Hotel and event bars keep asking us for a robot bartender that they can stand on an ordinary counter. I'd like you to design it: a six-axis arm with its own shaker tool, which takes ice and spirits, shakes, and pours into a glass with nobody stepping in. Plan for 600 a year.

The arm has to carry 7 kg at its flange, tool included, because customers will want other tools later. Make the flange ISO 9409-1-31.5-4-M5. I need at least 800 mm from the shoulder axis to the wrist centre. Bottles stand all round, so give the waist at least 420° of travel. Waist, shoulder and elbow should do 250°/s or better, and the last axis 600°/s. The foot, sockets included, gets a space 300 mm wide and 400 mm deep, on a steel plate that we'll drill to suit. Keep arm and tool under 80 kg. Our control cabinet stands apart and comes with a size 6B power plug (55 contacts), an M23 signal plug (19 contacts) and two 6 mm air hoses, one feeding 0.5 MPa and one taking the exhaust back. Nothing may hang along the arm between counter and forearm. It works behind a guard. It mustn't drop when the power goes, and if the controller runs away at full speed, something solid has to stop the waist, shoulder and elbow.

The shaker should hold half a litre, take 25 mm ice cubes through its mouth, keep the ice back when it pours, and open and shut by itself. It has to stay tight while it's shaken. Everything that touches the drink should come off for washing without tools. Somebody will shove it, so it must take 100 N from the side without bending. Drink gets spilled on everything, so splashes must stay out of the arm.

# The design

**What the bar asks of each joint**

The worst steady load is the arm held straight out. The flange is then 435 + 470 + 85 = 990 mm from the shoulder axis, so 7 kg asks 7 × 9.81 × 0.99 = 68 N m. I estimate the links beyond the shoulder at 28 kg, centred about 0.4 m out, which adds 110 N m. The shoulder therefore needs about 178 N m. The elbow needs about 61 N m: 38 for the payload and 23 for forearm and wrist.

The waist carries no weight, only inertia. At about 15 kg m² stretched and loaded, 395 N m of peak torque brings it to 288°/s in 0.2 s.

**One-sided arm, straight elbow**

Reach is split into 435 mm of upper arm and 470 mm of forearm, 905 mm in all. An upper arm that forks round the elbow would support it on both sides, but the bridge between its legs would cross the plane in which the forearm folds. I put the upper arm on one side only. The crossed roller bearings at shoulder and elbow then take the tilt: elbow, forearm, wrist and payload, about 22 kg, hang some 90 mm beside the shoulder bearing, or 19 N m at rest. A hard start of the waist adds up to 395 N m, which has to be checked against the bearings' moment ratings.

The elbow axis crosses the forearm's axis. An offset would let the forearm fold further, but makes a bulkier elbow. Without it the elbow runs from -12° to 150°, which I accept.

**Drives with a hole through them**

With no cables allowed outside, they must pass through the joints. A motor in line with its reducer would fill that space, so waist, shoulder, elbow and forearm roll get hollow strain-wave units, with the motor beside them on a toothed belt. Planetary reducers would bring backlash, which shows at 990 mm. J5 also has a belt, to put its motor back in the forearm. Nothing passes through J6, so its motor sits in line.

|Axis|Motor|Overall ratio|Speed|Rated / peak torque|
|---|---|---|---|---|
|J1 waist|750 W|118|288°/s|153 / 395 N m|
|J2 shoulder|750 W|119|321°/s|194 / 545 N m|
|J3 elbow|400 W|101|360°/s|82 / 178 N m|
|J4 roll|100 W|110|337°/s|20 / 60 N m|
|J5 pitch|150 W|83|450°/s|20 / 44 N m|
|J6 flange|80 W|50|720°/s|6.9 / 20 N m|

The fastest motor is J2's: 53.5 rpm × 119 = 6,370 rpm, under its 6,500. Its gear then turns at 4,330 rpm; greased ones this size are usually listed to 4,000, so the maker must allow it or J2 be held to 296°/s. Taking 3,000 rpm as rated speed, a 750 W motor gives 2.4 N m, or 284 N m through J2's ratio; the 194 N m rating uses 68% of that. At the wrist, 20 N m holds 7 kg up to 290 mm from the J5 axis, and 6.9 N m holds it 100 mm off the J6 axis. Every motor has a spring-applied brake to hold the arm without current.

**A waist that turns more than once**

A fixed lug always stops a joint short of 360°. I put a loose steel dog between the turning block and the fixed buffers. The block pushes the dog round until it meets a pad, which gives ±242° between hard stops and ±240° in use. Shoulder and elbow need less than a turn, so their blocks meet the pads directly. Two hardened dowels key each block to its gear ring, so the ring screws only hold it down.

The pads are 95 Shore A polyurethane. A waist pad is 48 mm long and can crush by about 36 mm. At an estimated mean of 3 kN that takes about 110 J. The arm carries about 135 J with the shaker and 190 J with 7 kg, so the pad goes solid. Both sums take the motor as cut off: its 395 N m would press the pad with another 5 kN.

**Five cast links**

At 600 a year, sand patterns pay for base, shoulder, upper arm, elbow and forearm, while five sets of die-casting dies would not. Milling them from solid would turn most of the metal into chips. They are A356, each on one core, with 2.5 mm of stock on milled faces. Walls are about 8 mm in the lower links and 6 mm in elbow and forearm.

I use the alloy as cast, without heat treatment, because stiffness sets the walls. Halfway along, the upper arm is a box of about 171 × 71 mm. Its section modulus is near 147,000 mm³, so 545 N m puts only about 4 MPa on it. J2's screw seats bear about 100 MPa, above the as-cast yield, so the upper arm needs hardening to T6, or a thicker steel ring under the screw heads.

The covers are moulded ABS, 2.5 mm thick. Motor plates and flat covers are laser-cut steel. The wrist housing is turned and milled from 6061. It sits in a 65 mm fork, with the J5 gear in one cheek and a ball bearing in the other. That bearing's outer ring floats, so the two cheeks don't fight.

**A shaker that stays on the arm**

A gripper could pick up a loose shaker, but would need a second device for the lid and could drop the lot. I bolt a stainless jacket to the flange through a back plate and an adapter sloped 20°. The cup slides in bottom first, and a sprung plunger drops into a rail on its back. A thumb screw takes up the play.

The lid is worked by a 16 mm air cylinder: 100 N at 0.5 MPa. Through the crank, 100 × 13.7 / 58 = 24 N presses the stopper on, against an estimated 5 N from shaking. The valve's spring shuts the lid when current fails. A knurled thumb screw holds the stopper, since a socket screw would need a key at every wash. The stopper is squeezed from 16 to 14.4 mm, so it keeps the M4 thread loaded until the screw is 1.6 / 0.7 = 2.3 turns loose.

Ice is kept back by a hinged flap with five 5 mm slots. It hangs open while the shaker stands upright and falls across the outlet as it tips. The top fits one way only, because its three bayonet pins are unevenly spaced; the flap's hinge is then uppermost in a pour.

**Cables, hoses and drink**

The harness crosses J1, J2 and J3 in greased coils of 1,340, 670 and 500 mm. The waist's 240° each way is then 179° per metre. J4 is harder: 200° over 580 mm is 345° per metre. Whether the bundle lasts at that must be tried on a rig; if it fails, its coil has to grow. Plastic sleeves keep the bundle off the fast hollow shafts.

Two hoses and the lid switches' leads leave the forearm at the valve box and loop to the tool. That loop restricts the wrist: with the shaker on, the controller keeps J5 within -80° to 45° and J6 within -45° to 120°.

Lip seals run on the rings of J1 to J4. Every cover sits on closed-cell foam, squeezed from 1 to 0.7 mm.

**Building and servicing it**

The shoulder, with its J1 gear, drops into the base and is screwed from below; motor and belt follow the same way. The J2 drive goes into the shoulder, then the upper arm goes on. Wrist, forearm and elbow are built on the bench and bolted to the upper arm as one unit. Harness and covers follow, and the shaker tool goes on last.

The belts of J1 to J4 run round the harness, so it parts at nine small plugs, two hose unions and an earth screw under a cover on the upper arm and can be drawn back to change one. The encoder backup cell has its own cover on the base.

Motors, several seals and the J5 gear housing are made to order, which is a supply risk. The gears are greased for life.

**Check against the brief**

- **Payload, 7 kg:** to be tested. The shoulder's 178 N m against 194 rests on estimated link masses and on a load centred at the flange; each 100 mm beyond it adds 7 N m.
- **Reach, 800 mm:** met, 905 mm.
- **Waist travel, 420°:** met, 480°.
- **Speeds:** met; 288°/s is the slowest of the big three, and J6 does 720°/s.
- **Foot, 300 × 400 mm:** met, 250 × 358 mm over the sockets.
- **Standing on a counter:** not shown. The plate and its fixing must be worked out for the shoulder's 545 N m, the waist's 395 N m and hits on the stops, and you need to tell us what the counter bears.
- **Mass, 80 kg:** met at 69 kg with the tool.
- **Flange, plugs and air:** met: four M5 on 31.5 mm, 55 and 19 contacts, two 6 mm unions.
- **No lines below the forearm:** met; all run inside up to the valve box.
- **Holding without power:** to be tested. All six motors have brakes; the shoulder's must hold 178 / 119 = 1.5 N m, through its belt.
- **Runaway stops:** missed at full speed, with 7 kg or with the shaker, as the waist's pads go solid even with the motor cut off. After any such hit the pad is renewed and block and lug are inspected. Before release the waist's stop must be redesigned to take 190 J and the energy of its spinning drive, with the motor still driving. The shoulder's and elbow's stops need the same sum at their own speeds, with the falling arm's weight added, and all three must be tried at full speed with 7 kg. The model doesn't have these redesigned stops yet.
- **Half a litre:** met, 0.59 l to the cup's rim.
- **25 mm ice:** met, through a 43 mm mouth. Splinters under 5 mm will pass in the pour.
- **Keeping ice back:** to be tested; a cube caught behind the flap could hold it open.
- **Opening and shutting by itself:** met, on 27 of the cylinder's 30 mm.
- **Nobody stepping in:** to be tested; the ice and bottle dispensers aren't in the model yet.
- **Tight while shaken:** to be tested; the stopper's seal depends on how true the mouth stands.
- **Washing without tools:** met for cup, seal, top and the lid's stopper. The stopper's thumb screw has to stay tight when the shaker is tested.
- **100 N shove:** met at the joints only. At the worst places it puts about 14 N m on J6 and 25 N m on J5, within their 20 and 44 N m peaks. The jacket's stress has still to be worked out, at its screwed feet and hinge ears.
- **Splashes:** to be tested, at J5 above all: it has no lip seals, only sealed ball bearings, and the outer ring of one slides in its seat.

design.py (build123d, millimetres) builds the pieces and their assembly, and ends with product, the parts list, where each made piece names the folder of its shop programs. Part 1 of 5:

FILE: design.py
"""Millimetres and degrees.

Each link is drawn in its own frame: z along the link, x forward, y toward the side that carries the upper arm."""
import math
from collections import defaultdict, namedtuple
from functools import cache

from build123d import *


# ---------------------------------------------------------------- kinds of size

Bolts = namedtuple("Bolts", "d count screw")
Gear = namedtuple("Gear", "size ratio grams ring thick ring_bolts hub length hub_bolts pilot pilot_h shaft bore nose hub_first")
Motor = namedtuple("Motor", "watts grams side corner flange stator brake encoder pilot bolts shaft nose key belt_at plug")
Belt = namedtuple("Belt", "pitch width length small large")
Groove = namedtuple("Groove", "depth root tip under")
Stop = namedtuple("Stop", "thick way screw dowel dowel_length")
Pad = namedtuple("Pad", "inner outer thick arc corner")
Cover = namedtuple("Cover", "r span high crown edge screws screw")
# Machined features. way: the side that the tool comes from; top, floor: levels along that axis; at, corners: the other two coordinates.
Seat = namedtuple("Seat", "name way d top floor cored lead at", defaults=(0, 0, ((0, 0),)))
Pocket = namedtuple("Pocket", "name way corners top floor")
Holes = namedtuple("Holes", "name way at d top floor kind blind sink", defaults=("drill", False, 0))


def polar(r, angle):
    return r * math.cos(math.radians(angle)), r * math.sin(math.radians(angle))


def round_about(bolts, first=None):
    """The points of a bolt circle, half a step off the axes unless the first angle is given."""
    first = 180 / bolts.count if first is None else first
    return [polar(bolts.d / 2, first + k * 360 / bolts.count) for k in range(bolts.count)]


def both(*points):
    """The points and their mirror images in the first coordinate."""
    return [(side * a, b) for a, b in points for side in (1, -1)]


def oblong(a0, a1, b0, b1, r):
    return [(a0, b0, r), (a1, b0, r), (a1, b1, r), (a0, b1, r)]


def laid(points, angle, a=0, b=0):
    """Points or corners turned by an angle, then shifted."""
    c, s = polar(1, angle)
    return [(a + c * p[0] - s * p[1], b + s * p[0] + c * p[1], *p[2:]) for p in points]


def pitch_d(belt, teeth):
    return belt.pitch * teeth / math.pi


def centres(belt):
    """The centre distance that a stock belt gives."""
    free = (belt.length - belt.pitch * (belt.small + belt.large) / 2) / 4
    return round(free + math.sqrt(free ** 2 - pitch_d(belt, belt.large - belt.small) ** 2 / 8), 2)


# ---------------------------------------------------------------- axes

SHOULDER_HEIGHT, UPPER_ARM, FOREARM, WRIST = 400, 435, 470, 85
POSE = {1: -60, 2: 34, 3: 104, 4: -70, 5: -25, 6: 0}  # from straight up, facing away from the connector box
# The elbow has no offset, so J3's 162 degrees begin 12 past straight and end before the fork reaches the shoulder.
RANGE = {1: (-240, 240), 2: (-110, 130), 3: (-12, 150), 4: (-200, 200), 5: (-120, 120), 6: (-360, 360)}
TOOL_LIMITS = {5: (-80, 45), 6: (-45, 120)}  # the controller's limits while the shaker and its hose loop are on
SPEED = {1: 288, 2: 321, 3: 360, 4: 337, 5: 450, 6: 720}  # degrees a second
TORQUE = {1: (153, 395), 2: (194, 545), 3: (82, 178), 4: (20, 60), 5: (20, 44), 6: (6.9, 20)}  # N m rated and peak: the less of motor and gear

# ---------------------------------------------------------------- shop and standard sizes

STOCK, DRAFT, LEAD, PLAY, GAP = 2.5, 1.5, 0.5, 0.04, 2  # on cast faces; degrees; lead-in; off a pilot; between links
CAST_WALL, THIN_WALL, SHELL, SCREW_LAND = 8, 6, 2.5, 3  # lower links, upper links, mouldings, under a cover screw
COVE, EDGE_BREAK, FORK_EDGE = 1.2, 0.3, 1  # inside the mouldings' corners; on milled rims; cast round the fork's gap
DOWEL_SLIP, DOWEL_POSITION = 0.02, 0.02  # the piece that slips over a pair of pressed dowels is reamed so much over; the zone of each hole's axis
PITCH = {3: 0.5, 4: 0.7, 5: 0.8, 6: 1.0, 10: 1.5}
CLEAR = {3: 3.4, 4: 4.5, 5: 5.5, 6: 6.6, 8: 9}
CAP_HEAD = {3: (5.5, 2.5), 4: (7, 3), 5: (8.5, 4), 6: (10, 5)}  # ISO 4762: head, key
BUTTON_HEAD = {3: (5.7, 1.65, 2), 4: (7.6, 2.2, 2.5)}  # ISO 7380: head, height, key
WASHER = {4: (4.3, 9, 0.8), 5: (5.3, 10, 1)}  # ISO 7089
HTD, HTD_FLANK = {3: Groove(1.28, 0.91, 0.3, 0.38), 5: Groove(2.16, 1.56, 0.48, 0.57)}, 7  # HTD 3M and 5M: depth, radii, tips under the pitch line; degrees
GASKET_T, GASKET_GAP, GASKET_WEB = 1, 0.7, 3.2  # closed-cell foam: free, squeezed, and beside a screw
LOCK_WASHER_T = 0.5  # DIN 6797 A 4.3

# ---------------------------------------------------------------- drives

# Strain-wave units, sealed and greased for life. J1 to J4 are stock hollow units with a crossed roller bearing: the ring carries the flexspline, the hub the
# circular spline. J5 and J6 are flat sets for 24 / 51 and 11 / 23 N m: the circular spline, 70 and 60 across, is the fixed ring with the screws through it,
# and the flexspline turns the hub. J6 is the stock unit with its crossed roller bearing. J5's housing holds three ball bearings, as the other cheek shares its load.
GEAR = {
    1: Gear(32, 80, 4500, 142, 24, Bolts(132, 12, 5), 115, 44, Bolts(100, 12, 5), 85, 5, 45, 36, 22, True),
    2: Gear(40, 80, 7700, 170, 28, Bolts(158, 12, 6), 140, 52, Bolts(122, 12, 6), 100, 6, 59, 46, 19, False),
    3: Gear(25, 80, 2100, 110, 20, Bolts(102, 12, 4), 90, 38, Bolts(77, 12, 4), 60, 5, 38, 29, 22, False),
    4: Gear(20, 50, 1380, 90, 18, Bolts(84, 12, 3), 75, 34, Bolts(62, 12, 3), 50, 4, 30, 21, 16, True),
    5: Gear(20, 80, 620, 72, 18, Bolts(65, 8, 3), 40, 29, Bolts(27, 8, 4), 56, 8, 18, 0, 2.5, False),
    6: Gear(17, 50, 460, 62, 22, Bolts(56, 8, 3), 40, 26.5, Bolts(13, 6, 3), 42, 1.5, 18, 8, 0, False),
}
FLAT_SET = {5: (5, 14), 6: (2, 12.5)}  # where the gear set begins behind the input face, and its length
FLAT_BOSS = {5: (58, 4), 6: (49, 3)}  # the housing between the heads of the ring screws: diameter and height
J5_BEARINGS = {"output": ("6808", 40, 52, 7), "input": ("6803", 17, 26, 5), "pilot": ("688", 8, 16, 5)}  # the last two stand on both sides of the cam, and take the belt's pull
# Short robot motors, made to order with their shafts. The rated torques ask 54, 68, 64, 57, 51 and 54 % of what they give through a drive without loss.
M750 = Motor(750, 3600, 80, 8, 8, 72, 26, 22, 70, Bolts(90, 4, 5), 19, 30, 6, 20.5, "Mini-Fit 2x3")
M400 = Motor(400, 1800, 60, 8, 7, 64, 24, 22, 50, Bolts(70, 4, 4), 14, 24, 5, 17.5, "Mini-Fit 2x3")
M150 = Motor(150, 880, 40, 5, 5, 64, 22, 18, 30, Bolts(46, 4, 3), 8, 19, 3, 14, "Micro-Fit 2x3")
M100 = Motor(100, 720, 40, 5, 5, 52, 22, 18, 30, Bolts(46, 4, 3), 8, 19, 3, 14, "Micro-Fit 2x3")
M80 = Motor(80, 620, 40, 5, 5, 47, 22, 13, 30, Bolts(46, 4, 3), 8, 15, 3, 0, "lead")
MOTOR = {1: M750, 2: M750, 3: M400, 4: M100, 5: M150, 6: M80}
BELT = {1: Belt(5, 15, 370, 34, 50), 2: Belt(5, 15, 370, 34, 50), 3: Belt(5, 9, 300, 28, 35), 4: Belt(3, 6, 174, 20, 44), 5: Belt(3, 6, 324, 27, 28)}
SEAL = {1: (170, 8), 2: (190, 8), 3: (140, 12), 4: (105, 7)}  # outside and width; the lip runs on the gear's ring
O_CORD, O_INSET, CAM_DEPTH = 1.5, 6, 0.45  # the cam ends at this share of a gear's length
SOCKET_H, SOCKET_AT = 11, 4  # a motor's socket blocks: height, and their mouths from its middle
SPAN = {n: centres(belt) for n, belt in BELT.items()}
PULLEY_W = {1: 18, 2: 18, 3: 12, 4: 10, 5: 8}
PULLEY_SEAT, PULLEY_WEB = 2, 4
PULLEY_BOLTS = {n: Bolts((GEAR[n].shaft + GEAR[n].bore) / 2 if GEAR[n].bore else 13, 4, 3) for n in BELT}
SLEEVE_HEAD, SLEEVE_PAST, SLEEVE_PLAY, PILOT_ROOM = 5, 3, 0.05, 0.5
SLEEVE_D = {n: GEAR[n].shaft + 10 for n in SEAL}  # the head lies 5 a side under the gear's output face
SEAT_RING_T, SEAT_RING_W = 1.52, {1: 9.5, 2: 12.5, 3: 9.5}  # under the heads of the hub screws
J6_O_RING, J6_CAP, J6_CAM_HUB = (50, 1), (7, 4), 11.5  # bore and cord; diameter and length; the length of the hub on the motor's shaft

# Motor plates, by the motor's face and seen from it: the gear's axis at the origin, the motor toward +y.
PLATE_T = {80: 6.35, 60: 6.35, 40: 4.76}
FEET = {80: both((48, 42), (48, 84)), 60: both((37, 42), (37, 62)), 40: both((29, 28))}
FOOT_SCREW, TENSION = {80: 5, 60: 4, 40: 4}, 4
TIE_FEET = {80: [(0, 31, -90), (-48, 63, 180)], 60: [(-28, -12, 0)], 40: []}  # tie brackets: place, and the way they point
J4_FACE, J4_WALL, J4_POST = 96, 86, 18
BELT_AT = {n: GEAR[n].nose - PULLEY_SEAT + PULLEY_W[n] / 2 for n in BELT} | {4: J4_FACE - J4_WALL + J4_POST + PLATE_T[40] - M100.belt_at}  # from the gear's input face
MOTOR_AT = {n: BELT_AT[n] + MOTOR[n].belt_at * (-1 if n == 5 else 1) for n in BELT}
TIE_T, TIE_W, TIE_PITCH, TIE_REACH, TIE_HIGH, TIE_ROWS = 1.9, 24, 14, 20, 62, (16, 28, 44, 56)

# End stops: a steel block, keyed to the gear's ring by two hardened dowels and held by two of its screws, meets a buffer pad in front of a cast lug of the
# other link. J1's block pushes a sliding dog onto its pads. The dowels shear at 45, 80 and 31 kN; the drives' peak torques put 6, 7 and 3.5 kN on them.
STOP = {1: Stop(15.88, 90, 45, 6, 20), 2: Stop(19.05, -90, 55, 8, 24), 3: Stop(12.7, 90, 40, 5, 16)}  # the block's thickness, its direction on the gear, its screws' length
PAD = {1: Pad(71.5, 82.8, 12, 36, 5), 2: Pad(71, 86, 15, 23, 6.7), 3: Pad(46, 63.5, 12, 36, 6.7)}  # radii, thickness, degrees, and the corner that lies in the milled one
PAD_SCREW, PAD_SCREW_AT, PAD_GRIP, PAD_PLAY, PAD_SEAT = 3, 7, 10, 0.2, 1  # thread, from the lug, under the head; to the wall; from the gear's hub face
OVERRUN, BLOCK_HALF, DOG_HALF, LUG_STOCK = 2, 26, 21, 2.5  # degrees
DOG_PLATE, DOG_T, DOG_R, DOG_CORNER = 12.7, 12, (57.7, PAD[1].outer), 1.5  # faced, so that the ring's screw heads pass 1 mm above it and keep it in its track
DOG_SWING = RANGE[1][1] + OVERRUN + BLOCK_HALF + DOG_HALF - 180
LUG_HALF = {n: 180 - (RANGE[n][1] - RANGE[n][0]) / 2 - OVERRUN - BLOCK_HALF - PAD[n].arc for n in (2, 3)} | {1: 180 - DOG_SWING - DOG_HALF - PAD[1].arc}

# Zeros: a 10 mm gauge pin lies in a notch of both links with J1, J2 and J4 at 0 and J3 at 90. A 3 mm pin goes through the cheek into the wrist
# with J5 at 90, and J6 is set from the flange's dowel hole to the wrist's flats
ZERO_D, ZERO_LENGTH, ZERO_R, ZERO_PIN = 10, 6, {1: 101.5, 2: 102.5, 3: 80.5, 4: 63, 5: 41}, 3

# ---------------------------------------------------------------- base

BASE_TOP, DECK, DECK_UNDER, BASE_RECESS = 207, 176, 164, 5 + GASKET_GAP
BASE_SKIN = [(0, 0), (125, 0), (124, 23, 7), (107, 27, 7), (101, 177, 1), (99.3, 179), (98.5, BASE_TOP), (0, BASE_TOP)]
BOX_HALF, BOX_BACK, BOX_TOP = 74, 200, 171  # connector box
FOOT_HOLES, FOOT_DOWELS = both((95, 76), (52, -110)), both((117, 0))  # M8 with washers, and 6 H7
FOOT_LUG, FOOT_SEAT, FOOT_SPOT, FOOT_SPOT_R = 28, 27, 63, 142.5  # a lug's diameter and height; the circle that faces it, and where that stands
DOG_TRACK, J1_SEAL_SEAT, BASE_MOUTH = DECK + 2, BASE_TOP - 9, 80
BASE_RIBS = range(180, 361, 36)
FLOOR_R, FLOOR_T = 109, 2.28
FLOOR_SCREWS = both(polar(103, -60), polar(103, -10), polar(103, 30), (69, 125), (60, 187))
PANEL_T, PANEL_HALF, PANEL_Z = 4.76, 66, (10, 164)
PANEL_FACE, PANEL_WINDOW = BOX_BACK - GASKET_GAP, oblong(-54.5, 54.5, 22, 153, 6.5)
PANEL_SCREWS = both((60, 18), (60, 87), (60, 156))
POWER_AT, SIGNAL_AT, AIR_AT, EARTH_AT = (15, 46), (-40, 77), [(-44, 32), (-44, 53)], (8, 78)  # on the connector plate
POWER_SCREWS = laid(both((35, 16), (35, -16)), 0, *POWER_AT)  # size 6B bulkhead housing: 70 x 32
SIGNAL_SCREWS = laid(both((10, 10), (10, -10)), 0, *SIGNAL_AT)  # M23 flange socket
CELL_COVER_Z, CELL_STEP, CELL_COVER_SCREWS = BOX_TOP - 2, 115, both((56, 125), (56, 175))  # over the board's cell and plugs
CELL_OUTLINE, CELL_WINDOW = oblong(-63, 63, 117, BOX_BACK - 2, 6), oblong(-49, 49, 124, 189, 10)
PANEL_TIE, HOSE_TIE = (33, 77), (-13.5, 46)
BOARD, BOARD_AT, BOARD_POST = (104, 60, 1.6), (0, 120), 8
BOARD_HOLES, PORT_PITCH, PORT_Y, UPLINK_AT, CELL_AT = both((47, 25), (47, -25)), 16, -7, (-25, -23), (10, 18)

# ---------------------------------------------------------------- shoulder

SHOULDER_FOOT, COLUMN_R, BALL_R = 210, 99, 106
J1_RING, SHOULDER_FLOOR = DECK + GEAR[1].length, 236
SHOULDER_RIBS = (0, 30, 150, 180)
COIL_WELL_R, COIL_WELL_TOP = 60, SHOULDER_FLOOR + 27  # a ring wall keeps the harness's coil off the ribs and the cover's rim
LINER_R, LINER_T = (22, COIL_WELL_R - 4), 0.5  # the well's slippery floor
J2_SEAM, J2_BARREL = 70, 100
J2_FACE, J2_WALL, J2_LEAN, SHOULDER_RIM, SHOULDER_MOUTH = 77, 63, 18, -76, 63.5
SHOULDER_COVER = Cover(75, SPAN[2], 27, 6, 12, both(polar(69.3, -50), (69.3, SPAN[2] / 2), *laid([polar(69.3, 50)], 0, 0, SPAN[2])), 4)

# ---------------------------------------------------------------- upper arm

ARM_ROWS = [(0, 101, 104, 181), (UPPER_ARM, 70, 101, 167)]  # z, half width, inner and outer face
CAP_FACE, J3_SEAM, J3_BARREL = 184, 74, 79
LOWER_HUB = [(0, J2_SEAM + GAP), (J2_BARREL, J2_SEAM + GAP), (103, 166, 8), (90, CAP_FACE), (0, CAP_FACE)]
UPPER_HUB = [(0, J3_SEAM + GAP), (J3_BARREL, J3_SEAM + GAP), (74, 162, 10), (62, CAP_FACE), (0, CAP_FACE)]
LARGE_CAP = Cover(86, 0, 16, 6, 6, round_about(Bolts(154, 3, 4), 30), 4)
SMALL_CAP = Cover(58, 0, 14, 5, 6, round_about(Bolts(102, 3, 4), 90), 4)
LARGE_MOUTH, SMALL_MOUTH, ARM_RIB = 142, 90, 40
J3_FACE, J3_WALL = 78, 64
J2_WEB, J3_WEB = (J2_FACE + GEAR[2].length, 143), (J3_FACE + GEAR[3].length, 128)
SHROUD_R, LUG_TOP = {2: 91, 3: 67}, {2: 112, 3: 102.5}  # the room round each gear, and the stop lug in it
HATCH_Z, HATCH_FACE, HATCH_MOUTH = 190, 98, 31  # on the inner side
ARM_COVER = Cover(42, 115, 10, 3, 4, [(0, -36.5), *both((36.5, 20), (36.5, 95)), (0, 151.5)], 4)
BAR_Y, BAR_Z, BAR_TIES = 152, HATCH_Z + ARM_COVER.span / 2, 77  # tie bar
UNION, UNION_X = (10.4, 28), (-5.3, 5.3)  # push-in unions from 6 to 4 mm, tied to the bar
UNION_Y = BAR_Y - TIE_T - UNION[0] / 2
BAR_SCREWS, ARM_EARTHS = both((15, 0)), [(16, BAR_Z - 20), (16, BAR_Z + 20)]

# ---------------------------------------------------------------- elbow

ELBOW_BACK, J4_SEAM, ROUND = -117, 120, 0.552
ELBOW_ROWS = [  # z, x from and to, y from and to, fullness
    (ELBOW_BACK, -60, 60, -60, 60, ROUND), (-90, -73, 73, -72, 69, 0.66), (-50, -80, 80, -77, 72, 0.7), (0, -82, 82, -77, 72, 0.7),
    (45, -76, 74, -72, 68, 0.64), (90, -66, 66, -64, 63, 0.57), (J4_SEAM, -61, 61, -61, 61, ROUND)]
ELBOW_RIM, ELBOW_MOUTH = -70, 53.5
ELBOW_COVER = Cover(63, 50, 16, 5, 7, both(polar(58.3, -40), *laid([polar(58.3, 30)], 0, 0, 50)), 4)

# ---------------------------------------------------------------- forearm

FOREARM_ROWS = [
    (J4_SEAM + GAP, -60, 60, -60, 60, ROUND), (180, -59, 59, -59, 59, ROUND), (230, -56, 56, -61, 61, 0.6), (275, -51, 50, -66, 66, 0.85),
    (330, -51, 49, -69, 69, 1), (378, -51, 49, -69, 69, 1), (405, -49, 49, -69, 69, 1), (FOREARM, -49, 49, -69, 69, 1)]
CHEEK = [(0, -53), (46, -53), (48.5, -38, 60), (49, 0, 600), (48.5, 38, 60), (46, 53), (0, 53)]  # the fork's tip, turned about J5
FORK_SIDE, FORK_GAP, FORK_ROOT, FORK_COVER_Z = 53, 32.5, 421, 310
J4_RING, FOREARM_FLOOR, FORK_MOUTH, TRAY = J4_FACE + GEAR[4].length, 143, 38, 40
J5_FACE = 56.5
FORK_COVER = Cover(45, FOREARM - FORK_COVER_Z, 16.5, 1.5, 7, [*both(polar(39.5, -30), (38.5, 96)), (0, 201)], 3)
PLUG_AT = (41, 457)  # a blanked thread for a hose clip, on the geared cheek
DECK_X, DECK_T = -54, 6  # the pad under the valve plate, and that plate
DECK_SCREWS = both((56, 307), (56, 364))
DECK_HALF = [(46, 249, 12), (57, 268, 30), (63, 300, 40), (63, 372, 10), (50, 383, 10)]
DECK_RAMP, RAMP_FOOT, RAMP_SLOPE = oblong(-52, 52, 330, 408, 30), -46, 16  # blends the pad's front into the fork
DECK_OUTLINE = DECK_HALF + [(-y, z, r) for y, z, r in DECK_HALF[::-1]]
BOX_ROWS = [  # z, half width at the foot, place and height of the two ridges, height at which their inner flanks end under the roof
    (250, 50, 33, 39, 14), (275, 52, 33, 40, 17), (305, 49, 31, 36, 18), (325, 47, 30, 32, 18), (350, 45, 30, 24, 11), (380, 42, 31, 14, 5)]
BOX_VALLEY, BOX_ENDS, BOX_ROOF_HALF = 6, (252, 377), 30
BOX_ROOF = [(248, 19), (264, 26), (327, 26), (381, 13)]  # the three flat facets between the ridges
BOX_POSTS = both((21, 270), (21, 322))
BOX_GATE = (0, BOX_ENDS[0] + 4.5)  # a rib inside the rear wall takes the mould's gate, whose vestige stands in a hole of the gasket
VALVE_Z, VALVE_HALF, VALVE_BASE, VALVE_OUT, VALVE_TIE = (268, 392), 14, 8, 386, (50, 375)
VALVE_FOOT = oblong(-17, 17, VALVE_Z[0], 335, 2)  # bears on the gasket all round the plate's window
VALVE_SCREWS, VALVE_IN, VALVE_PLUG = both((10, 283), (10, 325.5)), both((-5.5, 313)), (3, 298)
COLLAR_T, COLLAR_GROOVE, COLLAR_GAP, COLLAR_SQUEEZE, COLLAR_Z = 4, 1.5, 2, 0.5, 376  # a foam collar in a groove of the valve's base fills the box's notch
FOREARM_TIE, CLIP_AT, MOUNT_H = (36, 16, 283), (0, 412), 6
FORK_EARTHS = [(23, 409), (12, 409)]

# ---------------------------------------------------------------- wrist and flange

WRIST_R, WRIST_BARREL, WRIST_HALF, WRIST_FRONT = 46, 39, 29.5, 44
WRIST_SHOULDER, WRIST_NECK = 24, 34
WRIST_POCKET, WRIST_PORT = 21, 35
LEAD_WAY = (0, -22.5)  # a groove beside the J6 motor, for its leads
BEARING = (50, 65, 7)  # 6810
BEARING_LIP, SPACER_PLAY = 2, 0.2  # the trunnion's lip and a spacer hold the inner ring between them, and touch no other
TRUNNION_BOLTS = Bolts(42.5, 4, 3)
TRUNNION_JACKS, TRUNNION_TIE = both((-21, 0)), (0, 21)  # two jacking threads, one of which takes the earth screw
J6_PLATE = 5.5
J6_MOTOR_O_RING, J6_MOTOR_RECESS = (M80.pilot, 1), (1.3, 0.8)  # shuts the grease room round the motor's pilot: bore and cord; width and depth
J6_SCREWS = round_about(GEAR[6].ring_bolts)
J6_DOWELS = both((GEAR[6].ring_bolts.d / 2, 0))
FLANGE_D, FLANGE_RECESS, FLANGE_BOLTS, FLANGE_DOWEL = 40, 20, Bolts(31.5, 4, 5), 5  # ISO 9409-1-31.5-4-M5
FLANGE_PILOT = (25, 3.5)  # into the gear's hub
FLANGE_T, FLANGE_PIN = WRIST - WRIST_FRONT - J6_PLATE - GEAR[6].length, (FLANGE_BOLTS.d / 2, 0)

# ---------------------------------------------------------------- shaker tool: y up the shaker, z from the back plate to its axis

TOOL_RISE, TOOL_TILT, TOOL_Y = 48, 20, 98
ADAPTER_D, ADAPTER_FLOOR, ADAPTER_BOLTS = 46, 8, Bolts(33, 4, 4)
ADAPTER_FLAT = 2 - ADAPTER_D / 2  # clears the cylinder and seats the hose post
HOSE_POST, HOSE_POST_AT = 50, (0, 6)  # carries the hose clip
CLIP_BORE, CLIP_WALL, CLIP_W, CLIP_REACH = 9, 1.5, 12, 12  # DIN 3016
BACK_T, BACK_LENGTH = 3.04, 124
BACK_SLOT = (14, 86)  # for the cylinder's nose: width and start
JACKET_T, JACKET_R, JACKET_LENGTH, JACKET_LIP, SHAKER_Z = 2.28, 42, 120, 18, 70
JACKET_NOTCH = [(JACKET_LENGTH, 42, 0), (108, 42, 3), (108, 66, 3), (JACKET_LENGTH, 66, 2)]
JACKET_SCREWS, WELD_NUT = both((31.5, 25), (31.5, 72)), {4: (9, 3.5, 6), 6: (11, 5, 8), 10: (17, 8, 12.5)}  # DIN 929: flats, height, hole
# The shaker slides bottom first into the jacket, until a sprung plunger drops 5 mm into a rail on its back and locks it both ways and against turning.
# A thumb screw on the rail then takes up the play. The top goes on by a bayonet. Cup, seal and top come apart for washing.
CUP_T, CUP_PLAY, CUP_LENGTH = 1.21, 1, 136
CUP_R, JACKET_Z = JACKET_R - JACKET_T - CUP_PLAY, SHAKER_Z - CUP_PLAY
RAIL_T, RAIL_HIGH, RAIL_ENDS, RAIL_RAMP = 12.7, 13.5, (8, 62), (12, 7)  # the ramp pushes the plunger back
RAIL_FACE = SHAKER_Z - CUP_R - RAIL_HIGH
CATCH_AT, CATCH_THREAD, CATCH_LENGTH, CATCH_PIN, CATCH_STROKE = (0, 28), 10, 20, 6, 6  # indexing plunger
THUMB_AT, THUMB_LENGTH = (0, 55), 25
TOP_SKIRT, TOP_SHOULDER, TOP_NECK, TOP_END, NECK_R, SKIRT_R = 121.5, 137.5, 148.5, 161, 23, 42
SKIRT_FLARE = (0.8, 2.5)  # leads the top over the seal
MOUTH_R, TOP_CONE = NECK_R - CUP_T, math.degrees(math.atan2(TOP_NECK - TOP_SHOULDER, SKIRT_R - NECK_R))
# The bayonet's pins are unevenly spaced, so that the top goes on one way only, with the ice gate's hinge uppermost in a pour
BAYONET_WAYS, BAYONET_Y, BAYONET_PIN, BAYONET_SLOT, BAYONET_TURN, BAYONET_DETENT = (90, 200, 340), 127.5, (3, 4), 4, 8, 0.6
# Ice gate: a slotted flap in the top. It hangs open while the shaker stands upright to be filled, and falls onto the cone as the shaker tips
GATE_R, GATE_WAY, GATE_PIN, GATE_KNUCKLE, GATE_CURL, GATE_SWING = 25, 200, (3, 30), (12, 1.6), 285, 105  # pin: diameter, length; knuckle: width, inside radius
GATE_SLOT, GATE_PITCH, GATE_SLOTS, GATE_RIM = 5, 7.5, 5, 2.5
HINGE, HINGE_D, HINGE_FLAT, LID_SWING = (162, 12), 10, 3.5, 90
LID_T, LID_R, LID_ROOT = 4.76, 32, 25
LID_SCREWS = both((15, 0))
# The lid shuts after 27 of the cylinder's 30 mm, so the air holds it on its seal: 100 N x 13.7 / 58 = 24 N, against 5 N from shaking.
CRANK_X, CRANK_PIN, PIVOT, LUG_TAB, CYLINDER_X = -43.2, (-11.4, -15.2), (12.7, -27), 14, -32
# ISO 6432, 16 x 30, with its ISO 8140 clevis: XC is 82 + stroke, and the pins are 140 apart with the rod in. Both eyes are 12 wide, with 6 mm holes
CYLINDER_BORE, CYLINDER_STROKE, CYLINDER_TUBE, CYLINDER_CAP, CLEVIS = 16, 30, 17.3, 20, 24
CYLINDER_XC = 82 + CYLINDER_STROKE
PIN_D, PIN_ROOT, PIN_COLLAR, EYE_W = 6, 7, 5, 12
PORTS, SWITCHES = (15, 84), (35, 62)  # along the cylinder from its pivot; the switches lie over the piston, open and shut
E_CLIP = {4: (9, 0.7), 7: (14, 0.9)}  # DIN 6799, by groove: outside, thickness

# ---------------------------------------------------------------- machined features


def plate_face(n):
    """From the gear's input face to the seat of the motor's plate."""
    return MOTOR_AT[n] - PLATE_T[MOTOR[n].side]


def on_shoulder(points):
    return laid(points, 180 - J2_LEAN, 0, SHOULDER_HEIGHT)


def sleeve_seats(n, way, top, end):
    """The press seat of a cable sleeve, and the passage behind it."""
    floor = top + math.copysign(SLEEVE_HEAD, end - top)
    return [Seat(f"J{n} cable way", way, GEAR[n].bore + 4, top, end, GEAR[n].bore - 1), Seat(f"J{n} sleeve seat", way, SLEEVE_D[n], top, floor, GEAR[n].bore + 4, LEAD)]


def zero_notch(n, way, level, angle, centre=(0, 0)):
    return Seat(f"J{n} zero notch", way, ZERO_D, level, level - ZERO_LENGTH * int(way[0] + "1"), 0, 0, laid([polar(ZERO_R[n], angle)], 0, *centre))


# A lug lies opposite the middle of its block's travel; J1's, opposite the middle of its dog's.
LUG_WAY = {1: STOP[1].way, 2: STOP[2].way + J2_LEAN - sum(RANGE[2]) / 2 + 180, 3: STOP[3].way + sum(RANGE[3]) / 2 + 180}
PAD_FLOOR = {1: DOG_TRACK, 2: J2_WEB[0] - PAD_SEAT, 3: J3_WEB[0] - PAD_SEAT}


def pad_eye(n):
    """A pad's screw; the pad runs anticlockwise from its lug at 0 degrees."""
    r = (PAD[n].inner + PAD[n].outer) / 2
    return polar(r, math.degrees(PAD_SCREW_AT / r))


def pad_taps(n):
    [(a, b)] = laid([pad_eye(n)], LUG_HALF[n])
    eyes, floor = laid([(a, b), (a, -b)], LUG_WAY[n]), PAD_FLOOR[n]
    if n == 1:
        return Holes("buffer screws", "+Z", eyes, PAD_SCREW, floor, floor - 7, "tap", True)
    return Holes("buffer screws", "-Y", [(x, UPPER_ARM * (n == 3) - y) for x, y in eyes], PAD_SCREW, floor, floor + 7, "tap", True)


FOOT_SEATS = Seat("foot seats", "+Z", FOOT_SPOT, FOOT_SEAT + 8, FOOT_SEAT, at=[polar(FOOT_SPOT_R, math.degrees(math.atan2(y, x))) for x, y in FOOT_HOLES])
BASE_CUTS = [
    Seat("floor recess", "-Z", 2 * FLOOR_R + 2, 0, BASE_RECESS, 190),
    Pocket("floor recess under the box", "-Z", oblong(-BOX_HALF - 2, BOX_HALF + 2, 60, BOX_BACK + 18, 10), 0, BASE_RECESS),
    Seat("pulley passage", "-Z", 88, DECK_UNDER - STOCK, DECK + 4, 83),
    Seat("J1 screw seat", "-Z", 111, DECK_UNDER - STOCK, DECK_UNDER, 88),
    Pocket("J1 motor seat", "-Z", oblong(-60, 60, 17, 109, 32), DECK - plate_face(1) - STOCK, DECK - plate_face(1)),
    Holes("J1 motor plate", "-Z", FEET[80], 5, DECK - plate_face(1), DECK - plate_face(1) + 11, "tap", True),
    Holes("floor screws", "-Z", FLOOR_SCREWS, 4, BASE_RECESS, BASE_RECESS + 9, "tap", True),
    Holes("foot bolts", "-Z", FOOT_HOLES, CLEAR[8], 0, FOOT_SEAT + STOCK),
    Holes("foot dowels", "-Z", FOOT_DOWELS, 6, 0, 10, "ream", True),
    Seat("J1 seal seat", "+Z", SEAL[1][0], BASE_TOP, J1_SEAL_SEAT, 2 * BASE_MOUTH, LEAD),
    Seat("stop dog's track", "+Z", GEAR[1].ring + 2, DOG_TRACK + 2, DOG_TRACK, 88),
    Seat("J1 gear pilot", "+Z", GEAR[1].hub, DOG_TRACK, DECK, 88, LEAD),
    zero_notch(1, "+Z", BASE_TOP, 120),
    Holes("J1 hub screws", "+Z", round_about(GEAR[1].hub_bolts), CLEAR[5], DECK, DECK_UNDER),
    Pocket("cell cover's face", "+Z", oblong(-85, 85, CELL_STEP, BOX_BACK + 16, 10), BOX_TOP + 1, CELL_COVER_Z),
    Pocket("cell window", "+Z", CELL_WINDOW, CELL_COVER_Z, DECK_UNDER - 4),
    Holes("cell cover screws", "+Z", CELL_COVER_SCREWS, 4, CELL_COVER_Z, DECK_UNDER - STOCK, "tap"),
    Pocket("panel face", "+Y", oblong(-112, 112, -35, 205, 32), BOX_BACK + 6, PANEL_FACE),
    Pocket("panel window", "+Y", PANEL_WINDOW, PANEL_FACE, BOX_BACK - 12),
    Holes("panel screws", "+Y", PANEL_SCREWS, 4, PANEL_FACE, BOX_BACK - 9, "tap", True)]

SHOULDER_CUTS = [
    Seat("J1 ring recess", "-Z", GEAR[1].ring + 4, SHOULDER_FOOT, J1_RING, 35),
    Seat("J1 gear pilot", "-Z", GEAR[1].pilot, J1_RING, J1_RING + GEAR[1].pilot_h + PILOT_ROOM, 35, LEAD),
    *sleeve_seats(1, "-Z", J1_RING + GEAR[1].pilot_h + PILOT_ROOM, SHOULDER_FLOOR + 1),
    Holes("J1 ring screws", "-Z", round_about(GEAR[1].ring_bolts), 5, J1_RING, J1_RING + 12, "tap", True),
    zero_notch(1, "-Z", SHOULDER_FOOT, 210),
    zero_notch(2, "+Y", J2_SEAM, 180, (0, SHOULDER_HEIGHT)),
    Seat("J2 gear pilot", "+Y", GEAR[2].pilot, J2_FACE, J2_WALL - 1, 95, LEAD, [(0, SHOULDER_HEIGHT)]),
    Holes("J2 ring screws", "+Y", on_shoulder(round_about(GEAR[2].ring_bolts)), 6, J2_FACE, J2_WALL, "tap"),
    Pocket("J2 motor seat", "-Y", on_shoulder(oblong(-60, 60, 17, 109, 32)), J2_FACE - plate_face(2) - STOCK, J2_FACE - plate_face(2)),
    Holes("J2 motor plate", "-Y", on_shoulder(FEET[80]), 5, J2_FACE - plate_face(2), J2_FACE - plate_face(2) + 11, "tap", True),
    Holes("cover screws", "-Y", on_shoulder(SHOULDER_COVER.screws), 4, SHOULDER_RIM, SHOULDER_RIM + 8.5, "tap", True)]

UPPER_ARM_CUTS = [
    Seat("J2 seal seat", "-Y", SEAL[2][0], J2_SEAM + GAP, J2_FACE + 2 + SEAL[2][1], 182, LEAD),
    Seat("J2 stop lug", "-Y", GEAR[2].ring + 4, LUG_TOP[2] - STOCK, LUG_TOP[2], GEAR[2].hub),
    Seat("J2 gear pilot", "-Y", GEAR[2].hub, J2_WEB[0] - 3, J2_WEB[0], 45, LEAD),
    *sleeve_seats(2, "-Y", J2_WEB[0], J2_WEB[1] + 3),
    Holes("J2 hub screws", "-Y", round_about(GEAR[2].hub_bolts), CLEAR[6], J2_WEB[0], J2_WEB[1] + STOCK),
    Seat("J3 seal seat", "-Y", SEAL[3][0], J3_SEAM + GAP, J3_FACE + 2 + SEAL[3][1], 134, LEAD, [(0, UPPER_ARM)]),
    Seat("J3 stop lug", "-Y", GEAR[3].ring + 4, LUG_TOP[3] - STOCK, LUG_TOP[3], GEAR[3].hub, 0, [(0, UPPER_ARM)]),
    Seat("J3 gear pilot", "-Y", GEAR[3].hub, J3_WEB[0] - 3, J3_WEB[0], 28, LEAD, [(0, UPPER_ARM)]),
    *[seat._replace(at=[(0, UPPER_ARM)]) for seat in sleeve_seats(3, "-Y", J3_WEB[0], J3_WEB[1] + 3)],
    Holes("J3 hub screws", "-Y", laid(round_about(GEAR[3].hub_bolts), 0, 0, UPPER_ARM), CLEAR[4], J3_WEB[0], J3_WEB[1] + STOCK),
    zero_notch(2, "-Y", J2_SEAM + GAP, 180),
    zero_notch(3, "-Y", J3_SEAM + GAP, -90, (0, UPPER_ARM)),
    Pocket("tie bar seat", "-Y", oblong(-26, 26, BAR_Z - 31, BAR_Z + 31, 10), BAR_Y - STOCK, BAR_Y),
    Holes("tie bar and earth screws", "-Y", [*laid(BAR_SCREWS, 0, 0, BAR_Z), *ARM_EARTHS], 4, BAR_Y, BAR_Y + 8.5, "tap", True),
    Holes("hatch screws", "-Y", laid(ARM_COVER.screws, 0, 0, HATCH_Z), 4, HATCH_FACE, HATCH_FACE + 8.5, "tap", True),
    Seat("J2 screw seat", "+Y", 136, J2_WEB[1] + STOCK, J2_WEB[1], 50),
    Seat("J3 screw seat", "+Y", 88, J3_WEB[1] + STOCK, J3_WEB[1], 33, 0, [(0, UPPER_ARM)]),
    Holes("cap screws", "+Y", LARGE_CAP.screws + laid(SMALL_CAP.screws, 0, 0, UPPER_ARM), 4, CAP_FACE, CAP_FACE - 8.5, "tap", True)]
# Blanked threads for a user's hose clips
TIP_PORT = Holes("clip thread", "+Z", [(0, 150)], 6, UPPER_ARM + 75.5, UPPER_ARM + 59, "tap", sink=22)
ARM_PORTS = [TIP_PORT, *[Holes("clip thread", "+X", [(y, z)], 6, x, x - wall, "tap", sink=10) for x, y, z, wall in ((74.5, 135, 377, 10), (99.1, 119, 32, 16))]]

J4_POSTS = laid(FEET[40], 90)
J4_BACK_FACE = Seat("J4 screw seat", "-Z", 95, J4_WALL - STOCK, J4_WALL, 54)
ELBOW_CUTS = [
    Seat("J4 seal seat", "+Z", SEAL[4][0], J4_SEAM, J4_SEAM - 7.5, 100, LEAD),
    Seat("J4 gear pilot", "+Z", GEAR[4].hub, J4_FACE + 3, J4_FACE, 49, LEAD),
    Seat("pulley passage", "+Z", J4_BACK_FACE.cored, J4_FACE, J4_WALL - 3, 49),
    Holes("J4 hub screws", "+Z", round_about(GEAR[4].hub_bolts), CLEAR[3], J4_FACE, J4_WALL - STOCK),
    Holes("J4 motor posts", "+Z", J4_POSTS, 4, J4_FACE + 3, J4_WALL, "tap"),
    zero_notch(4, "+Z", J4_SEAM, -30),
    zero_notch(3, "+Y", J3_SEAM, 0),
    Seat("J3 gear pilot", "+Y", GEAR[3].pilot, J3_FACE, J3_WALL - 1, 55, LEAD),
    Holes("J3 ring screws", "+Y", round_about(GEAR[3].ring_bolts), 4, J3_FACE, J3_FACE - 13, "tap", True),
    Pocket("J3 motor seat", "-Y", oblong(-49, 49, -83, -5, 32), J3_FACE - plate_face(3) - STOCK, J3_FACE - plate_face(3)),
    Holes("J3 motor plate", "-Y", laid(FEET[60], 180), 4, J3_FACE - plate_face(3), J3_FACE - plate_face(3) + 10.5, "tap", True),
    Holes("cover screws", "-Y", laid(ELBOW_COVER.screws, 180), 4, ELBOW_RIM, ELBOW_RIM + 8.5, "tap", True),
    Holes("cap screws", "-Z", SMALL_CAP.screws, 4, ELBOW_BACK, ELBOW_BACK + 8.5, "tap", True)]

J5_SEAT, J5_MOTOR_Y, J5_MOTOR_Z = J5_FACE - GEAR[5].thick, J5_FACE + MOTOR_AT[5], FOREARM - SPAN[5]
J5_FEET = laid(FEET[40], 180, 0, J5_MOTOR_Z + SPAN[4])
FORK_SCREWS = laid(FORK_COVER.screws, 0, 0, FORK_COVER_Z)
FOREARM_CUTS = [
    Seat("J4 ring recess", "-Z", GEAR[4].ring + 4, J4_SEAM + GAP, J4_RING, 20),
    Seat("J4 gear pilot", "-Z", GEAR[4].pilot, J4_RING, J4_RING + GEAR[4].pilot_h + PILOT_ROOM, 20, LEAD),
    *sleeve_seats(4, "-Z", J4_RING + GEAR[4].pilot_h + PILOT_ROOM, FOREARM_FLOOR + 1),
    Holes("J4 ring screws", "-Z", round_about(GEAR[4].ring_bolts), 3, J4_RING, J4_RING + 8, "tap", True),
    zero_notch(4, "-Z", J4_SEAM + GAP, -30),
    Seat("J5 ring recess", "+Y", GEAR[5].ring + 1, FORK_SIDE, J5_SEAT, 51, 0, [(0, FOREARM)]),
    Seat("J5 gear pilot", "+Y", GEAR[5].pilot, J5_SEAT, FORK_GAP - 1, 51, LEAD, [(0, FOREARM)]),
    Pocket("J5 motor seat", "+Y", oblong(-37.5, 37.5, J5_MOTOR_Z - 11, J5_MOTOR_Z + 29, 6.5), J5_MOTOR_Y + STOCK, J5_MOTOR_Y),
    Holes("J5 ring screws", "+Y", laid(round_about(GEAR[5].ring_bolts), 0, 0, FOREARM), 3, J5_SEAT, FORK_GAP, "tap"),
    Holes("J5 motor plate", "+Y", J5_FEET, 4, J5_MOTOR_Y, J5_MOTOR_Y - 8.5, "tap", True),
    Holes("J5 zero pin", "+Y", [(ZERO_R[5], FOREARM)], ZERO_PIN, FORK_SIDE, FORK_GAP, "ream"),
    Holes("cover screws", "+Y", FORK_SCREWS, 3, FORK_SIDE, FORK_SIDE - 6.5, "tap", True),
    Seat("bearing face", "-Y", BEARING[1] + 8, -FORK_SIDE, -TRAY, 51, 0, [(0, FOREARM)]),
    Seat("bearing seat", "-Y", BEARING[1] + 0.02, -TRAY, 1 - FORK_GAP, 51, LEAD, [(0, FOREARM)]),  # H7 right through: the outer ring floats, as the gear locates the wrist
    Pocket("clip and earth seat", "-Y", oblong(-8, 30, 393, 422, 5), -TRAY - STOCK, -TRAY),
    Holes("earth screws", "-Y", FORK_EARTHS, 4, -TRAY, 7 - TRAY, "tap", True),
    Holes("clip screw", "-Y", [CLIP_AT], 3, -TRAY, 6 - TRAY, "tap", True),
    Holes("cover screws", "-Y", FORK_SCREWS, 3, -FORK_SIDE, 6.5 - FORK_SIDE, "tap", True),
    Pocket("tie bracket seat", "-X", oblong(-8, 25, FOREARM_TIE[2] - 15, FOREARM_TIE[2] + 15, 6.5), FOREARM_TIE[0] - STOCK, FOREARM_TIE[0]),
    Holes("tie bracket screws", "-X", laid(both((TIE_PITCH / 2, 0)), 90, *FOREARM_TIE[1:]), 4, FOREARM_TIE[0], FOREARM_TIE[0] + 7.5, "tap", True),
    Holes("valve plate screws", "-X", DECK_SCREWS, 4, DECK_X, -FORK_COVER.r - 1.5, "tap"),
    Seat("plug seat", "-X", 12, -50, -45.5, 0, 0, [PLUG_AT]),
    Holes("plug", "-X", [PLUG_AT], 4, -45.5, -32, "tap")]

J5_HUB, J5_WALL = J5_FACE - GEAR[5].length, 3
LEAD_GROOVE = Holes("motor's leads", "+Z", [LEAD_WAY], 6.5, WRIST_FRONT, 14)
J6_DOWEL_SEATS = Holes("J6 dowels", "+Z", J6_DOWELS, 3, WRIST_FRONT, WRIST_FRONT - 5, "ream", True)
WRIST_CUTS = [
    Pocket("geared flat", "+Y", oblong(-65, 65, -72, 72, 32), WRIST_BARREL, WRIST_HALF),
    Seat("J5 hub pilot", "+Y", GEAR[5].hub, WRIST_HALF, J5_HUB, 0, 0.3),
    Holes("J5 hub screws", "+Y", round_about(GEAR[5].hub_bolts), CLEAR[4], J5_HUB, J5_HUB - J5_WALL - 1),
    Holes("J5 zero pin", "+Y", [(0, ZERO_R[5])], ZERO_PIN, WRIST_HALF, WRIST_HALF - 4.5, "ream", True),
    Pocket("cable flat", "-Y", oblong(-65, 65, -72, 72, 32), -WRIST_BARREL, -WRIST_HALF),
    Seat("trunnion pilot", "-Y", WRIST_PORT, -WRIST_HALF, 1 - WRIST_POCKET, 0, LEAD),
    Seat("J5 screw seat", "-Y", WRIST_PORT - 0.6, 1 - WRIST_POCKET, J5_HUB - J5_WALL),
    Holes("trunnion screws", "-Y", round_about(TRUNNION_BOLTS), 3, -WRIST_HALF, 7 - WRIST_HALF, "tap", True),
    Pocket("motor flange room", "+Z", oblong(-WRIST_POCKET, WRIST_POCKET, -WRIST_POCKET, WRIST_POCKET, 6.5), WRIST_FRONT, WRIST_FRONT - 13),
    Pocket("motor room", "+Z", oblong(-WRIST_POCKET, WRIST_POCKET, -WRIST_POCKET, WRIST_POCKET, 10), WRIST_FRONT - 13, -26),
    Seat("encoder room", "+Z", 36, -26, -39),
    Holes("J6 ring screws", "+Z", J6_SCREWS, 3, WRIST_FRONT, WRIST_FRONT - 8.5, "tap", True),
    J6_DOWEL_SEATS]

J6_DOWEL_HOLES = Holes("dowels", "-Z", J6_DOWELS, J6_DOWEL_SEATS.d + DOWEL_SLIP, 0, J6_PLATE, "ream")
J6_PLATE_CUTS = [
    Holes("ring screws", "-Z", J6_SCREWS, CLEAR[3], 0, J6_PLATE),
    Holes("motor screws", "-Z", round_about(M80.bolts), 3, 0, J6_PLATE, "tap"),
    J6_DOWEL_HOLES]
TRUNNION_TOP = TRAY + 2 - WRIST_HALF
TRUNNION_CUTS = [
    Holes("screws", "+Z", round_about(TRUNNION_BOLTS), CLEAR[3], TRUNNION_TOP, 0),
    Holes("jacking and earth screws", "+Z", TRUNNION_JACKS, 4, TRUNNION_TOP, 0, "tap"),
    Holes("tie mount", "+Z", [TRUNNION_TIE], 3, TRUNNION_TOP, 0, "tap")]
TOOL_DOWEL_HOLE = Holes("tool dowel", "+Z", [FLANGE_PIN], FLANGE_DOWEL, 0, -FLANGE_T, "ream")

FLANGE_CUTS = [
    Holes("gear screws", "+Z", round_about(GEAR[6].hub_bolts), CLEAR[3], -FLANGE_T, -FLANGE_T - FLANGE_PILOT[1]),
    Holes("tool screws", "+Z", round_about(FLANGE_BOLTS), 5, 0, -FLANGE_T, "tap"),
    TOOL_DOWEL_HOLE]
FLANGE_KEY = Holes("gear dowel", "-Z", laid([FLANGE_PIN], 180), FLANGE_DOWEL, -FLANGE_T, 5.5 - FLANGE_T, "ream", True)
TOOL_DOWEL_SEAT = Holes("dowel", "-Z", [FLANGE_PIN], FLANGE_DOWEL, 0, 6, "ream", True)
ADAPTER_CUTS = [
    Holes("screw wells", "+Z", round_about(FLANGE_BOLTS), 9, TOOL_RISE + 7, ADAPTER_FLOOR, "flat"),
    Holes("flange screws", "-Z", round_about(FLANGE_BOLTS), CLEAR[5], 0, ADAPTER_FLOOR),
    TOOL_DOWEL_SEAT,
    Pocket("flat", "-X", oblong(-20, 20, -12, TOOL_RISE + 19, 10), -ADAPTER_D / 2, ADAPTER_FLAT),
    Holes("hose post", "-X", [HOSE_POST_AT], 5, ADAPTER_FLAT, ADAPTER_FLAT + 11, "tap", True)]
ADAPTER_SLOPE = Pos(0, 0, TOOL_RISE) * Rot(TOOL_TILT, 0, 0) * Pos(0, 0, -BACK_T)
ADAPTER_TAPS = Holes("back plate screws", "+Z", round_about(ADAPTER_BOLTS, 0), 4, 0, -8.5, "tap", True)  # in the slope
SHAFT_ENDS, SHAFT_GROOVE = (CRANK_X - LID_T - 2, JACKET_R + 5), (7, JACKET_R + 1.5, 0.95)  # DIN 6799: diameter, start, width
SHAFT_CUTS = [
    Pocket("lid flat", "+X", oblong(-13, 13, -LID_ROOT - 0.2, LID_ROOT + 0.2, 6.5), HINGE_D / 2, HINGE_FLAT),
    Pocket("crank flat", "+X", oblong(-13, 13, CRANK_X - 16, CRANK_X, 6.5), HINGE_D / 2, HINGE_FLAT + 0.5),
    Holes("lid screws", "+X", laid(LID_SCREWS, 90), 3, HINGE_FLAT, -HINGE_D / 2, "tap")]
STUD_TAP = Holes("lid screw", "-Z", [(0, 0)], 4, 0, 9, "tap", True)
CRANK_CUTS = [Holes("pin", "+Z", [CRANK_PIN], PIN_ROOT, LID_T, 0, "ream")]
LUG_CUTS = [Holes("pin", "+Z", [PIVOT], PIN_ROOT, LID_T, 0, "ream")]
RAIL_CUTS = [Holes("plunger", "-Y", [(CATCH_AT[1], RAIL_T / 2)], CATCH_PIN + 0.3, RAIL_FACE, RAIL_FACE + CATCH_STROKE, "drill", True, 7.3)]
JACKET_CUTS = [
    Holes("weld nuts", "-Z", JACKET_SCREWS, WELD_NUT[4][2], 0, JACKET_T),
    Holes("far bush", "+X", [HINGE], HINGE_D + 2, JACKET_R, JACKET_R - JACKET_T, "ream"),
    Holes("near bush", "-X", [HINGE], HINGE_D + 2, -JACKET_R, JACKET_T - JACKET_R, "ream")]
VALVE_PLATE_CUTS = [
    Seat("screw seats", "+Z", 10, DECK_T, SCREW_LAND, 0, 0, DECK_SCREWS),
    Holes("deck screws", "+Z", DECK_SCREWS, CLEAR[4], SCREW_LAND, 0),
    Holes("tie mount", "+Z", [VALVE_TIE], 3, DECK_T, 0, "tap"),
    Holes("valve and box screws", "+Z", VALVE_SCREWS + BOX_POSTS, CLEAR[3], DECK_T, 0)]
VALVE_WINDOW, DECK_BEVEL = oblong(-11.5, 11.5, 291, 319.5, 4), 2.5


def pulley_cuts(n):
    return [Holes("screws", "+Z", round_about(PULLEY_BOLTS[n]), CLEAR[3], PULLEY_SEAT + PULLEY_WEB, PULLEY_SEAT)]


def plate_cuts(n):
    motor = MOTOR[n]
    ties = [p for x, y, way in TIE_FEET[motor.side] for p in laid(both((TIE_PITCH / 2, 0)), way + 90, x, y)]
    return [Holes(name, "+Z", at, d, PLATE_T[motor.side], 0, "tap")
            for name, at, d in (("motor screws", laid(round_about(motor.bolts), 0, 0, SPAN[n]), motor.bolts.screw), ("tie brackets", ties, 4)) if at]


# ---------------------------------------------------------------- ways of drawing


def spot(way, at, level):
    a, b = at[:2]
    return Vector({"X": (level, a, b), "Y": (a, level, b), "Z": (a, b, level)}[way[1]])


def facing(way, at=(0, 0), level=0):
    """A place whose z points out of the work toward that side."""
    return Plane(spot(way, at, level), x_dir=spot(way, (1, 0), 0), z_dir=spot(way, (0, 0), int(way[0] + "1"))).location


def rounding(corners):
    """For each corner (a, b, radius) of a closed outline: where its arc starts, passes and ends, and its radius, negative for a right turn."""
    arcs = []
    for before, corner, after in zip([corners[-1], *corners], corners, [*corners[1:], corners[0]]):
        p, r = Vector(corner[:2]), corner[2] if len(corner) > 2 else 0
        if r < 1e-6:
            arcs.append((p, p, p, 0))
            continue
        u, v = (Vector(before[:2]) - p).normalized(), (Vector(after[:2]) - p).normalized()
        half = math.acos(u.dot(v)) / 2
        leg = r / math.tan(half)
        arcs.append((p + u * leg, p + (u + v).normalized() * (r / math.sin(half) - r), p + v * leg, math.copysign(r, v.cross(u).Z)))
    return arcs


def outline(corners):
    """A face in XY through corners, rounded where they have a radius."""
    arcs, edges = rounding(corners), []
    for (start, middle, end, r), following in zip(arcs, arcs[1:] + arcs[:1]):
        if r:
            edges.append(Edge.make_three_point_arc(start, middle, end))
        if (following[0] - end).length > 1e-6:
            edges.append(Edge.make_line(end, following[0]))
    return Face(Wire(edges))


def disc(d, at=(0, 0)):
    return Face(Wire.make_circle(d / 2, Plane((*at, 0))))


def pierced(face, *holes):
    return Face(face.outer_wire(), [hole.outer_wire() for hole in holes])


def turned(profile):
    """A solid of revolution about z through (radius, z, corner radius)."""
    return Solid.revolve(Plane.XZ * outline(profile), 360, Axis.Z)


def rod(axis, at, d, start, end, d_end=None):
    """A cylinder or cone along an axis between two levels."""
    plane = Plane(facing(("+" if end > start else "-") + axis, at, start))
    return Solid.make_cone(d / 2, d_end / 2, abs(end - start), plane) if d_end else Solid.make_cylinder(d / 2, abs(end - start), plane)


def ring(bore, d, start, end):
    return turned([(bore / 2, start), (d / 2, start), (d / 2, end), (bore / 2, end)])


def grown(corners, by):
    """A convex, anticlockwise outline moved outward."""
    moved = []
    for before, corner, after in zip([corners[-1], *corners], corners, [*corners[1:], corners[0]]):
        p = Vector(corner[:2])
        u, v = (Vector(before[:2]) - p).normalized(), (Vector(after[:2]) - p).normalized()
        p -= (u + v) * (by / v.cross(u).Z)
        moved.append((p.X, p.Y, max(corner[2] + by, 0)))
    return moved


def prism(axis, corners, start, end, draft=0):
    """An outline drawn along an axis between two levels; with draft it narrows toward the end."""
    plane = {"X": Plane.YZ, "Y": Plane.XZ, "Z": Plane.XY}[axis]
    first, last = (spot("+" + axis, (0, 0), level) for level in (start, end))
    if not draft:
        return Solid.extrude(Pos(first) * (plane * outline(corners)), last - first)
    narrow = grown(corners, -abs(end - start) * math.tan(math.radians(draft)))
    return Solid.make_loft([(Pos(p) * (plane * outline(c))).outer_wire() for p, c in ((first, corners), (last, narrow))], True)


def track(r, span):
    """A slot's outline, from a centre at the origin to one at y = span."""
    return oblong(-r, r, -r, span + r, r)


def sector(inner, outer, start, end, corner=0):
    """A piece of a ring between two angles."""
    arcs = [[polar(r, a) for a in (start, (start + end) / 2, end)] for r in (inner, outer)]
    face = Face(Wire([*[Edge.make_three_point_arc(*arc) for arc in arcs], *[Edge.make_line(arcs[0][k], arcs[1][k]) for k in (0, 2)]]))
    return face.fillet_2d(corner, face.vertices()) if corner else face


def stop_lug(n, inner, outer, start, end):
    """An axis's lug as cast, about z."""
    half = LUG_HALF[n] + LUG_STOCK
    return Solid.extrude(Pos(0, 0, start) * sector(inner, outer, LUG_WAY[n] - half, LUG_WAY[n] + half, 1), (0, 0, end - start))


def pad_seats(n):
    """The milled seats on both sides of a lug. J1's are one channel, in which the dog runs."""
    pad, way, half = PAD[n], LUG_WAY[n], LUG_HALF[n]
    ends = [(half, 360 - half)] if n == 1 else [(half, half + pad.arc + 10), (-half - pad.arc - 10, -half)]
    return [sector(pad.inner - pad.corner, pad.outer + PAD_PLAY, way + start, way + end, pad.corner - PAD_PLAY) for start, end in ends]


def hexagon(flats):
    return [polar(flats / math.sqrt(3), a) for a in range(0, 360, 60)]


def oval(z, x0, x1, y0, y1, full):
    """A link's section: an ellipse at a fullness of 0.552, nearly square at 1."""
    quarters = ((x1, y1, 1), (x0, y1, -1), (x0, y0, 1), (x1, y0, -1))
    return Wire([Edge.make_bezier(*[(x, 0, z), (x, full * y, z), (full * x, y, z), (0, y, z)][::way]) for x, y, way in quarters])


def row_at(rows, z):
    """The row at z, on curves that pass through the given rows without overshoot."""
    rates = [[(v - u) / (b[0] - a[0]) for u, v in zip(a, b)] for a, b in zip(rows, rows[1:])]
    slopes = [rates[0], *([2 * p * q / (p + q) if p * q > 0 else 0 for p, q in zip(a, b)] for a, b in zip(rates, rates[1:])), rates[-1]]
    k = max(i for i in range(len(rows) - 1) if rows[i][0] <= z)
    h = rows[k + 1][0] - rows[k][0]
    t = (z - rows[k][0]) / h
    return [(1 + 2 * t) * (1 - t) ** 2 * a + t * (1 - t) ** 2 * h * p + t * t * (3 - 2 * t) * b + t * t * (t - 1) * h * q
            for a, b, p, q in zip(rows[k], rows[k + 1], slopes[k], slopes[k + 1])]


def flowing(rows, section, start, end, step=18):
    count = round((end - start) / step)
    return Solid.make_loft([section(*row_at(rows, start + (end - start) * k / count)) for k in range(count + 1)])


def inside(wall):
    return lambda z, x0, x1, y0, y1, full: oval(z, x0 + wall, x1 - wall, y0 + wall, y1 - wall, full)


def blend(body, r):
    """Joins a body to the part that is being built, with a cove where they meet."""
    add(body)
    fillet(edges(Select.NEW), r)


def ribs(profile, angles):
    """Radial ribs about z, from a profile of (radius, z)."""
    return [Rot(0, 0, angle) * prism("Y", profile, -CAST_WALL / 2, CAST_WALL / 2) for angle in angles]


def drilled(holes):
    """The drill of a hole: its diameter, and the depth that this diameter reaches."""
    depth = abs(holes.top - holes.floor)
    if holes.kind == "tap":
        return round(holes.d - PITCH[holes.d], 1), depth + 3 * PITCH[holes.d]
    return (round(holes.d - 0.2, 1), depth + 1) if holes.kind == "ream" else (holes.d, depth + 0.5 * (holes.kind == "drill"))


def machine(cuts, frame=Location()):
    """Takes machined features off the part that is being built."""
    for cut in cuts:
        depth = abs(cut.top - cut.floor)
        if isinstance(cut, Pocket):
            add(frame * prism(cut.way[1], cut.corners, cut.floor, cut.top), mode=Mode.SUBTRACT)
            continue
        r = cut.d / 2
        lead = cut.lead if isinstance(cut, Seat) else cut.sink / 2 - r
        mouth = [(r + lead, 0), (r, -lead)] if lead > 0 else [(r, 0)]
        end = [(0, -depth)]
        if isinstance(cut, Holes) and cut.blind:
            core, deep = drilled(cut)
            end = [(core / 2, -depth), (core / 2, -deep), (0, -deep - 0.182 * core)]
        with Locations(*[frame * facing(cut.way, p, cut.top) for p in cut.at]):
            add(turned([(0, 0), *mouth, (r, -depth), *end]), mode=Mode.SUBTRACT)


def allowance(angle, r, t):
    return math.radians(angle) * (r + k_factor(r, t) * t)


def k_factor(r, t):
    return 0.38 if r <= t else 0.43 if r <= 3 * t else 0.5


def fold(flat, t, bends):
    """Adds a blank to the part that is being built, folded up at each (x, angle, inside radius)."""
    place, start = Location(), -1000
    strip = lambda a, b: (flat & outline(oblong(a, b, -1000, 1000, 0))).faces()[0]
    for x, angle, r in bends:
        half = allowance(angle, r, t) / 2
        add(place * Solid.extrude(strip(start, x - half), (0, 0, t)))
        zone = strip(x - half, x + half).bounding_box()
        edge = Pos(x - half, 0, 0) * (Plane.YZ * outline(oblong(zone.min.Y, zone.max.Y, 0, t, 0)))
        add(place * Solid.revolve(edge, angle, Axis((x - half, 0, t + r), (0, -1, 0))))
        place, start = place * Pos(x - half, 0, t + r) * Rot(0, -angle, 0) * Pos(-x - half, 0, -t - r), x + half
    add(place * Solid.extrude(strip(start, 1000), (0, 0, t)))


# ---------------------------------------------------------------- cast links: skin, room, machined features


def foot_lugs():
    return [laid(track(FOOT_LUG / 2, 12), math.degrees(math.atan2(y, x)) + 90, x, y) for x, y in FOOT_HOLES]


@cache
def base_skin():
    with BuildPart() as skin:
        with BuildSketch():
            add(outline(oblong(-BOX_HALF, BOX_HALF, 20, BOX_BACK + 5, 8)))
        extrude(amount=BOX_TOP, taper=1.1)
        fillet(skin.edges().group_by(Axis.Z)[-1], 4)
        blend(turned(BASE_SKIN), 10)
        add([prism("Z", lug, 0, FOOT_SEAT + STOCK, DRAFT) for lug in foot_lugs()])
    return skin.part
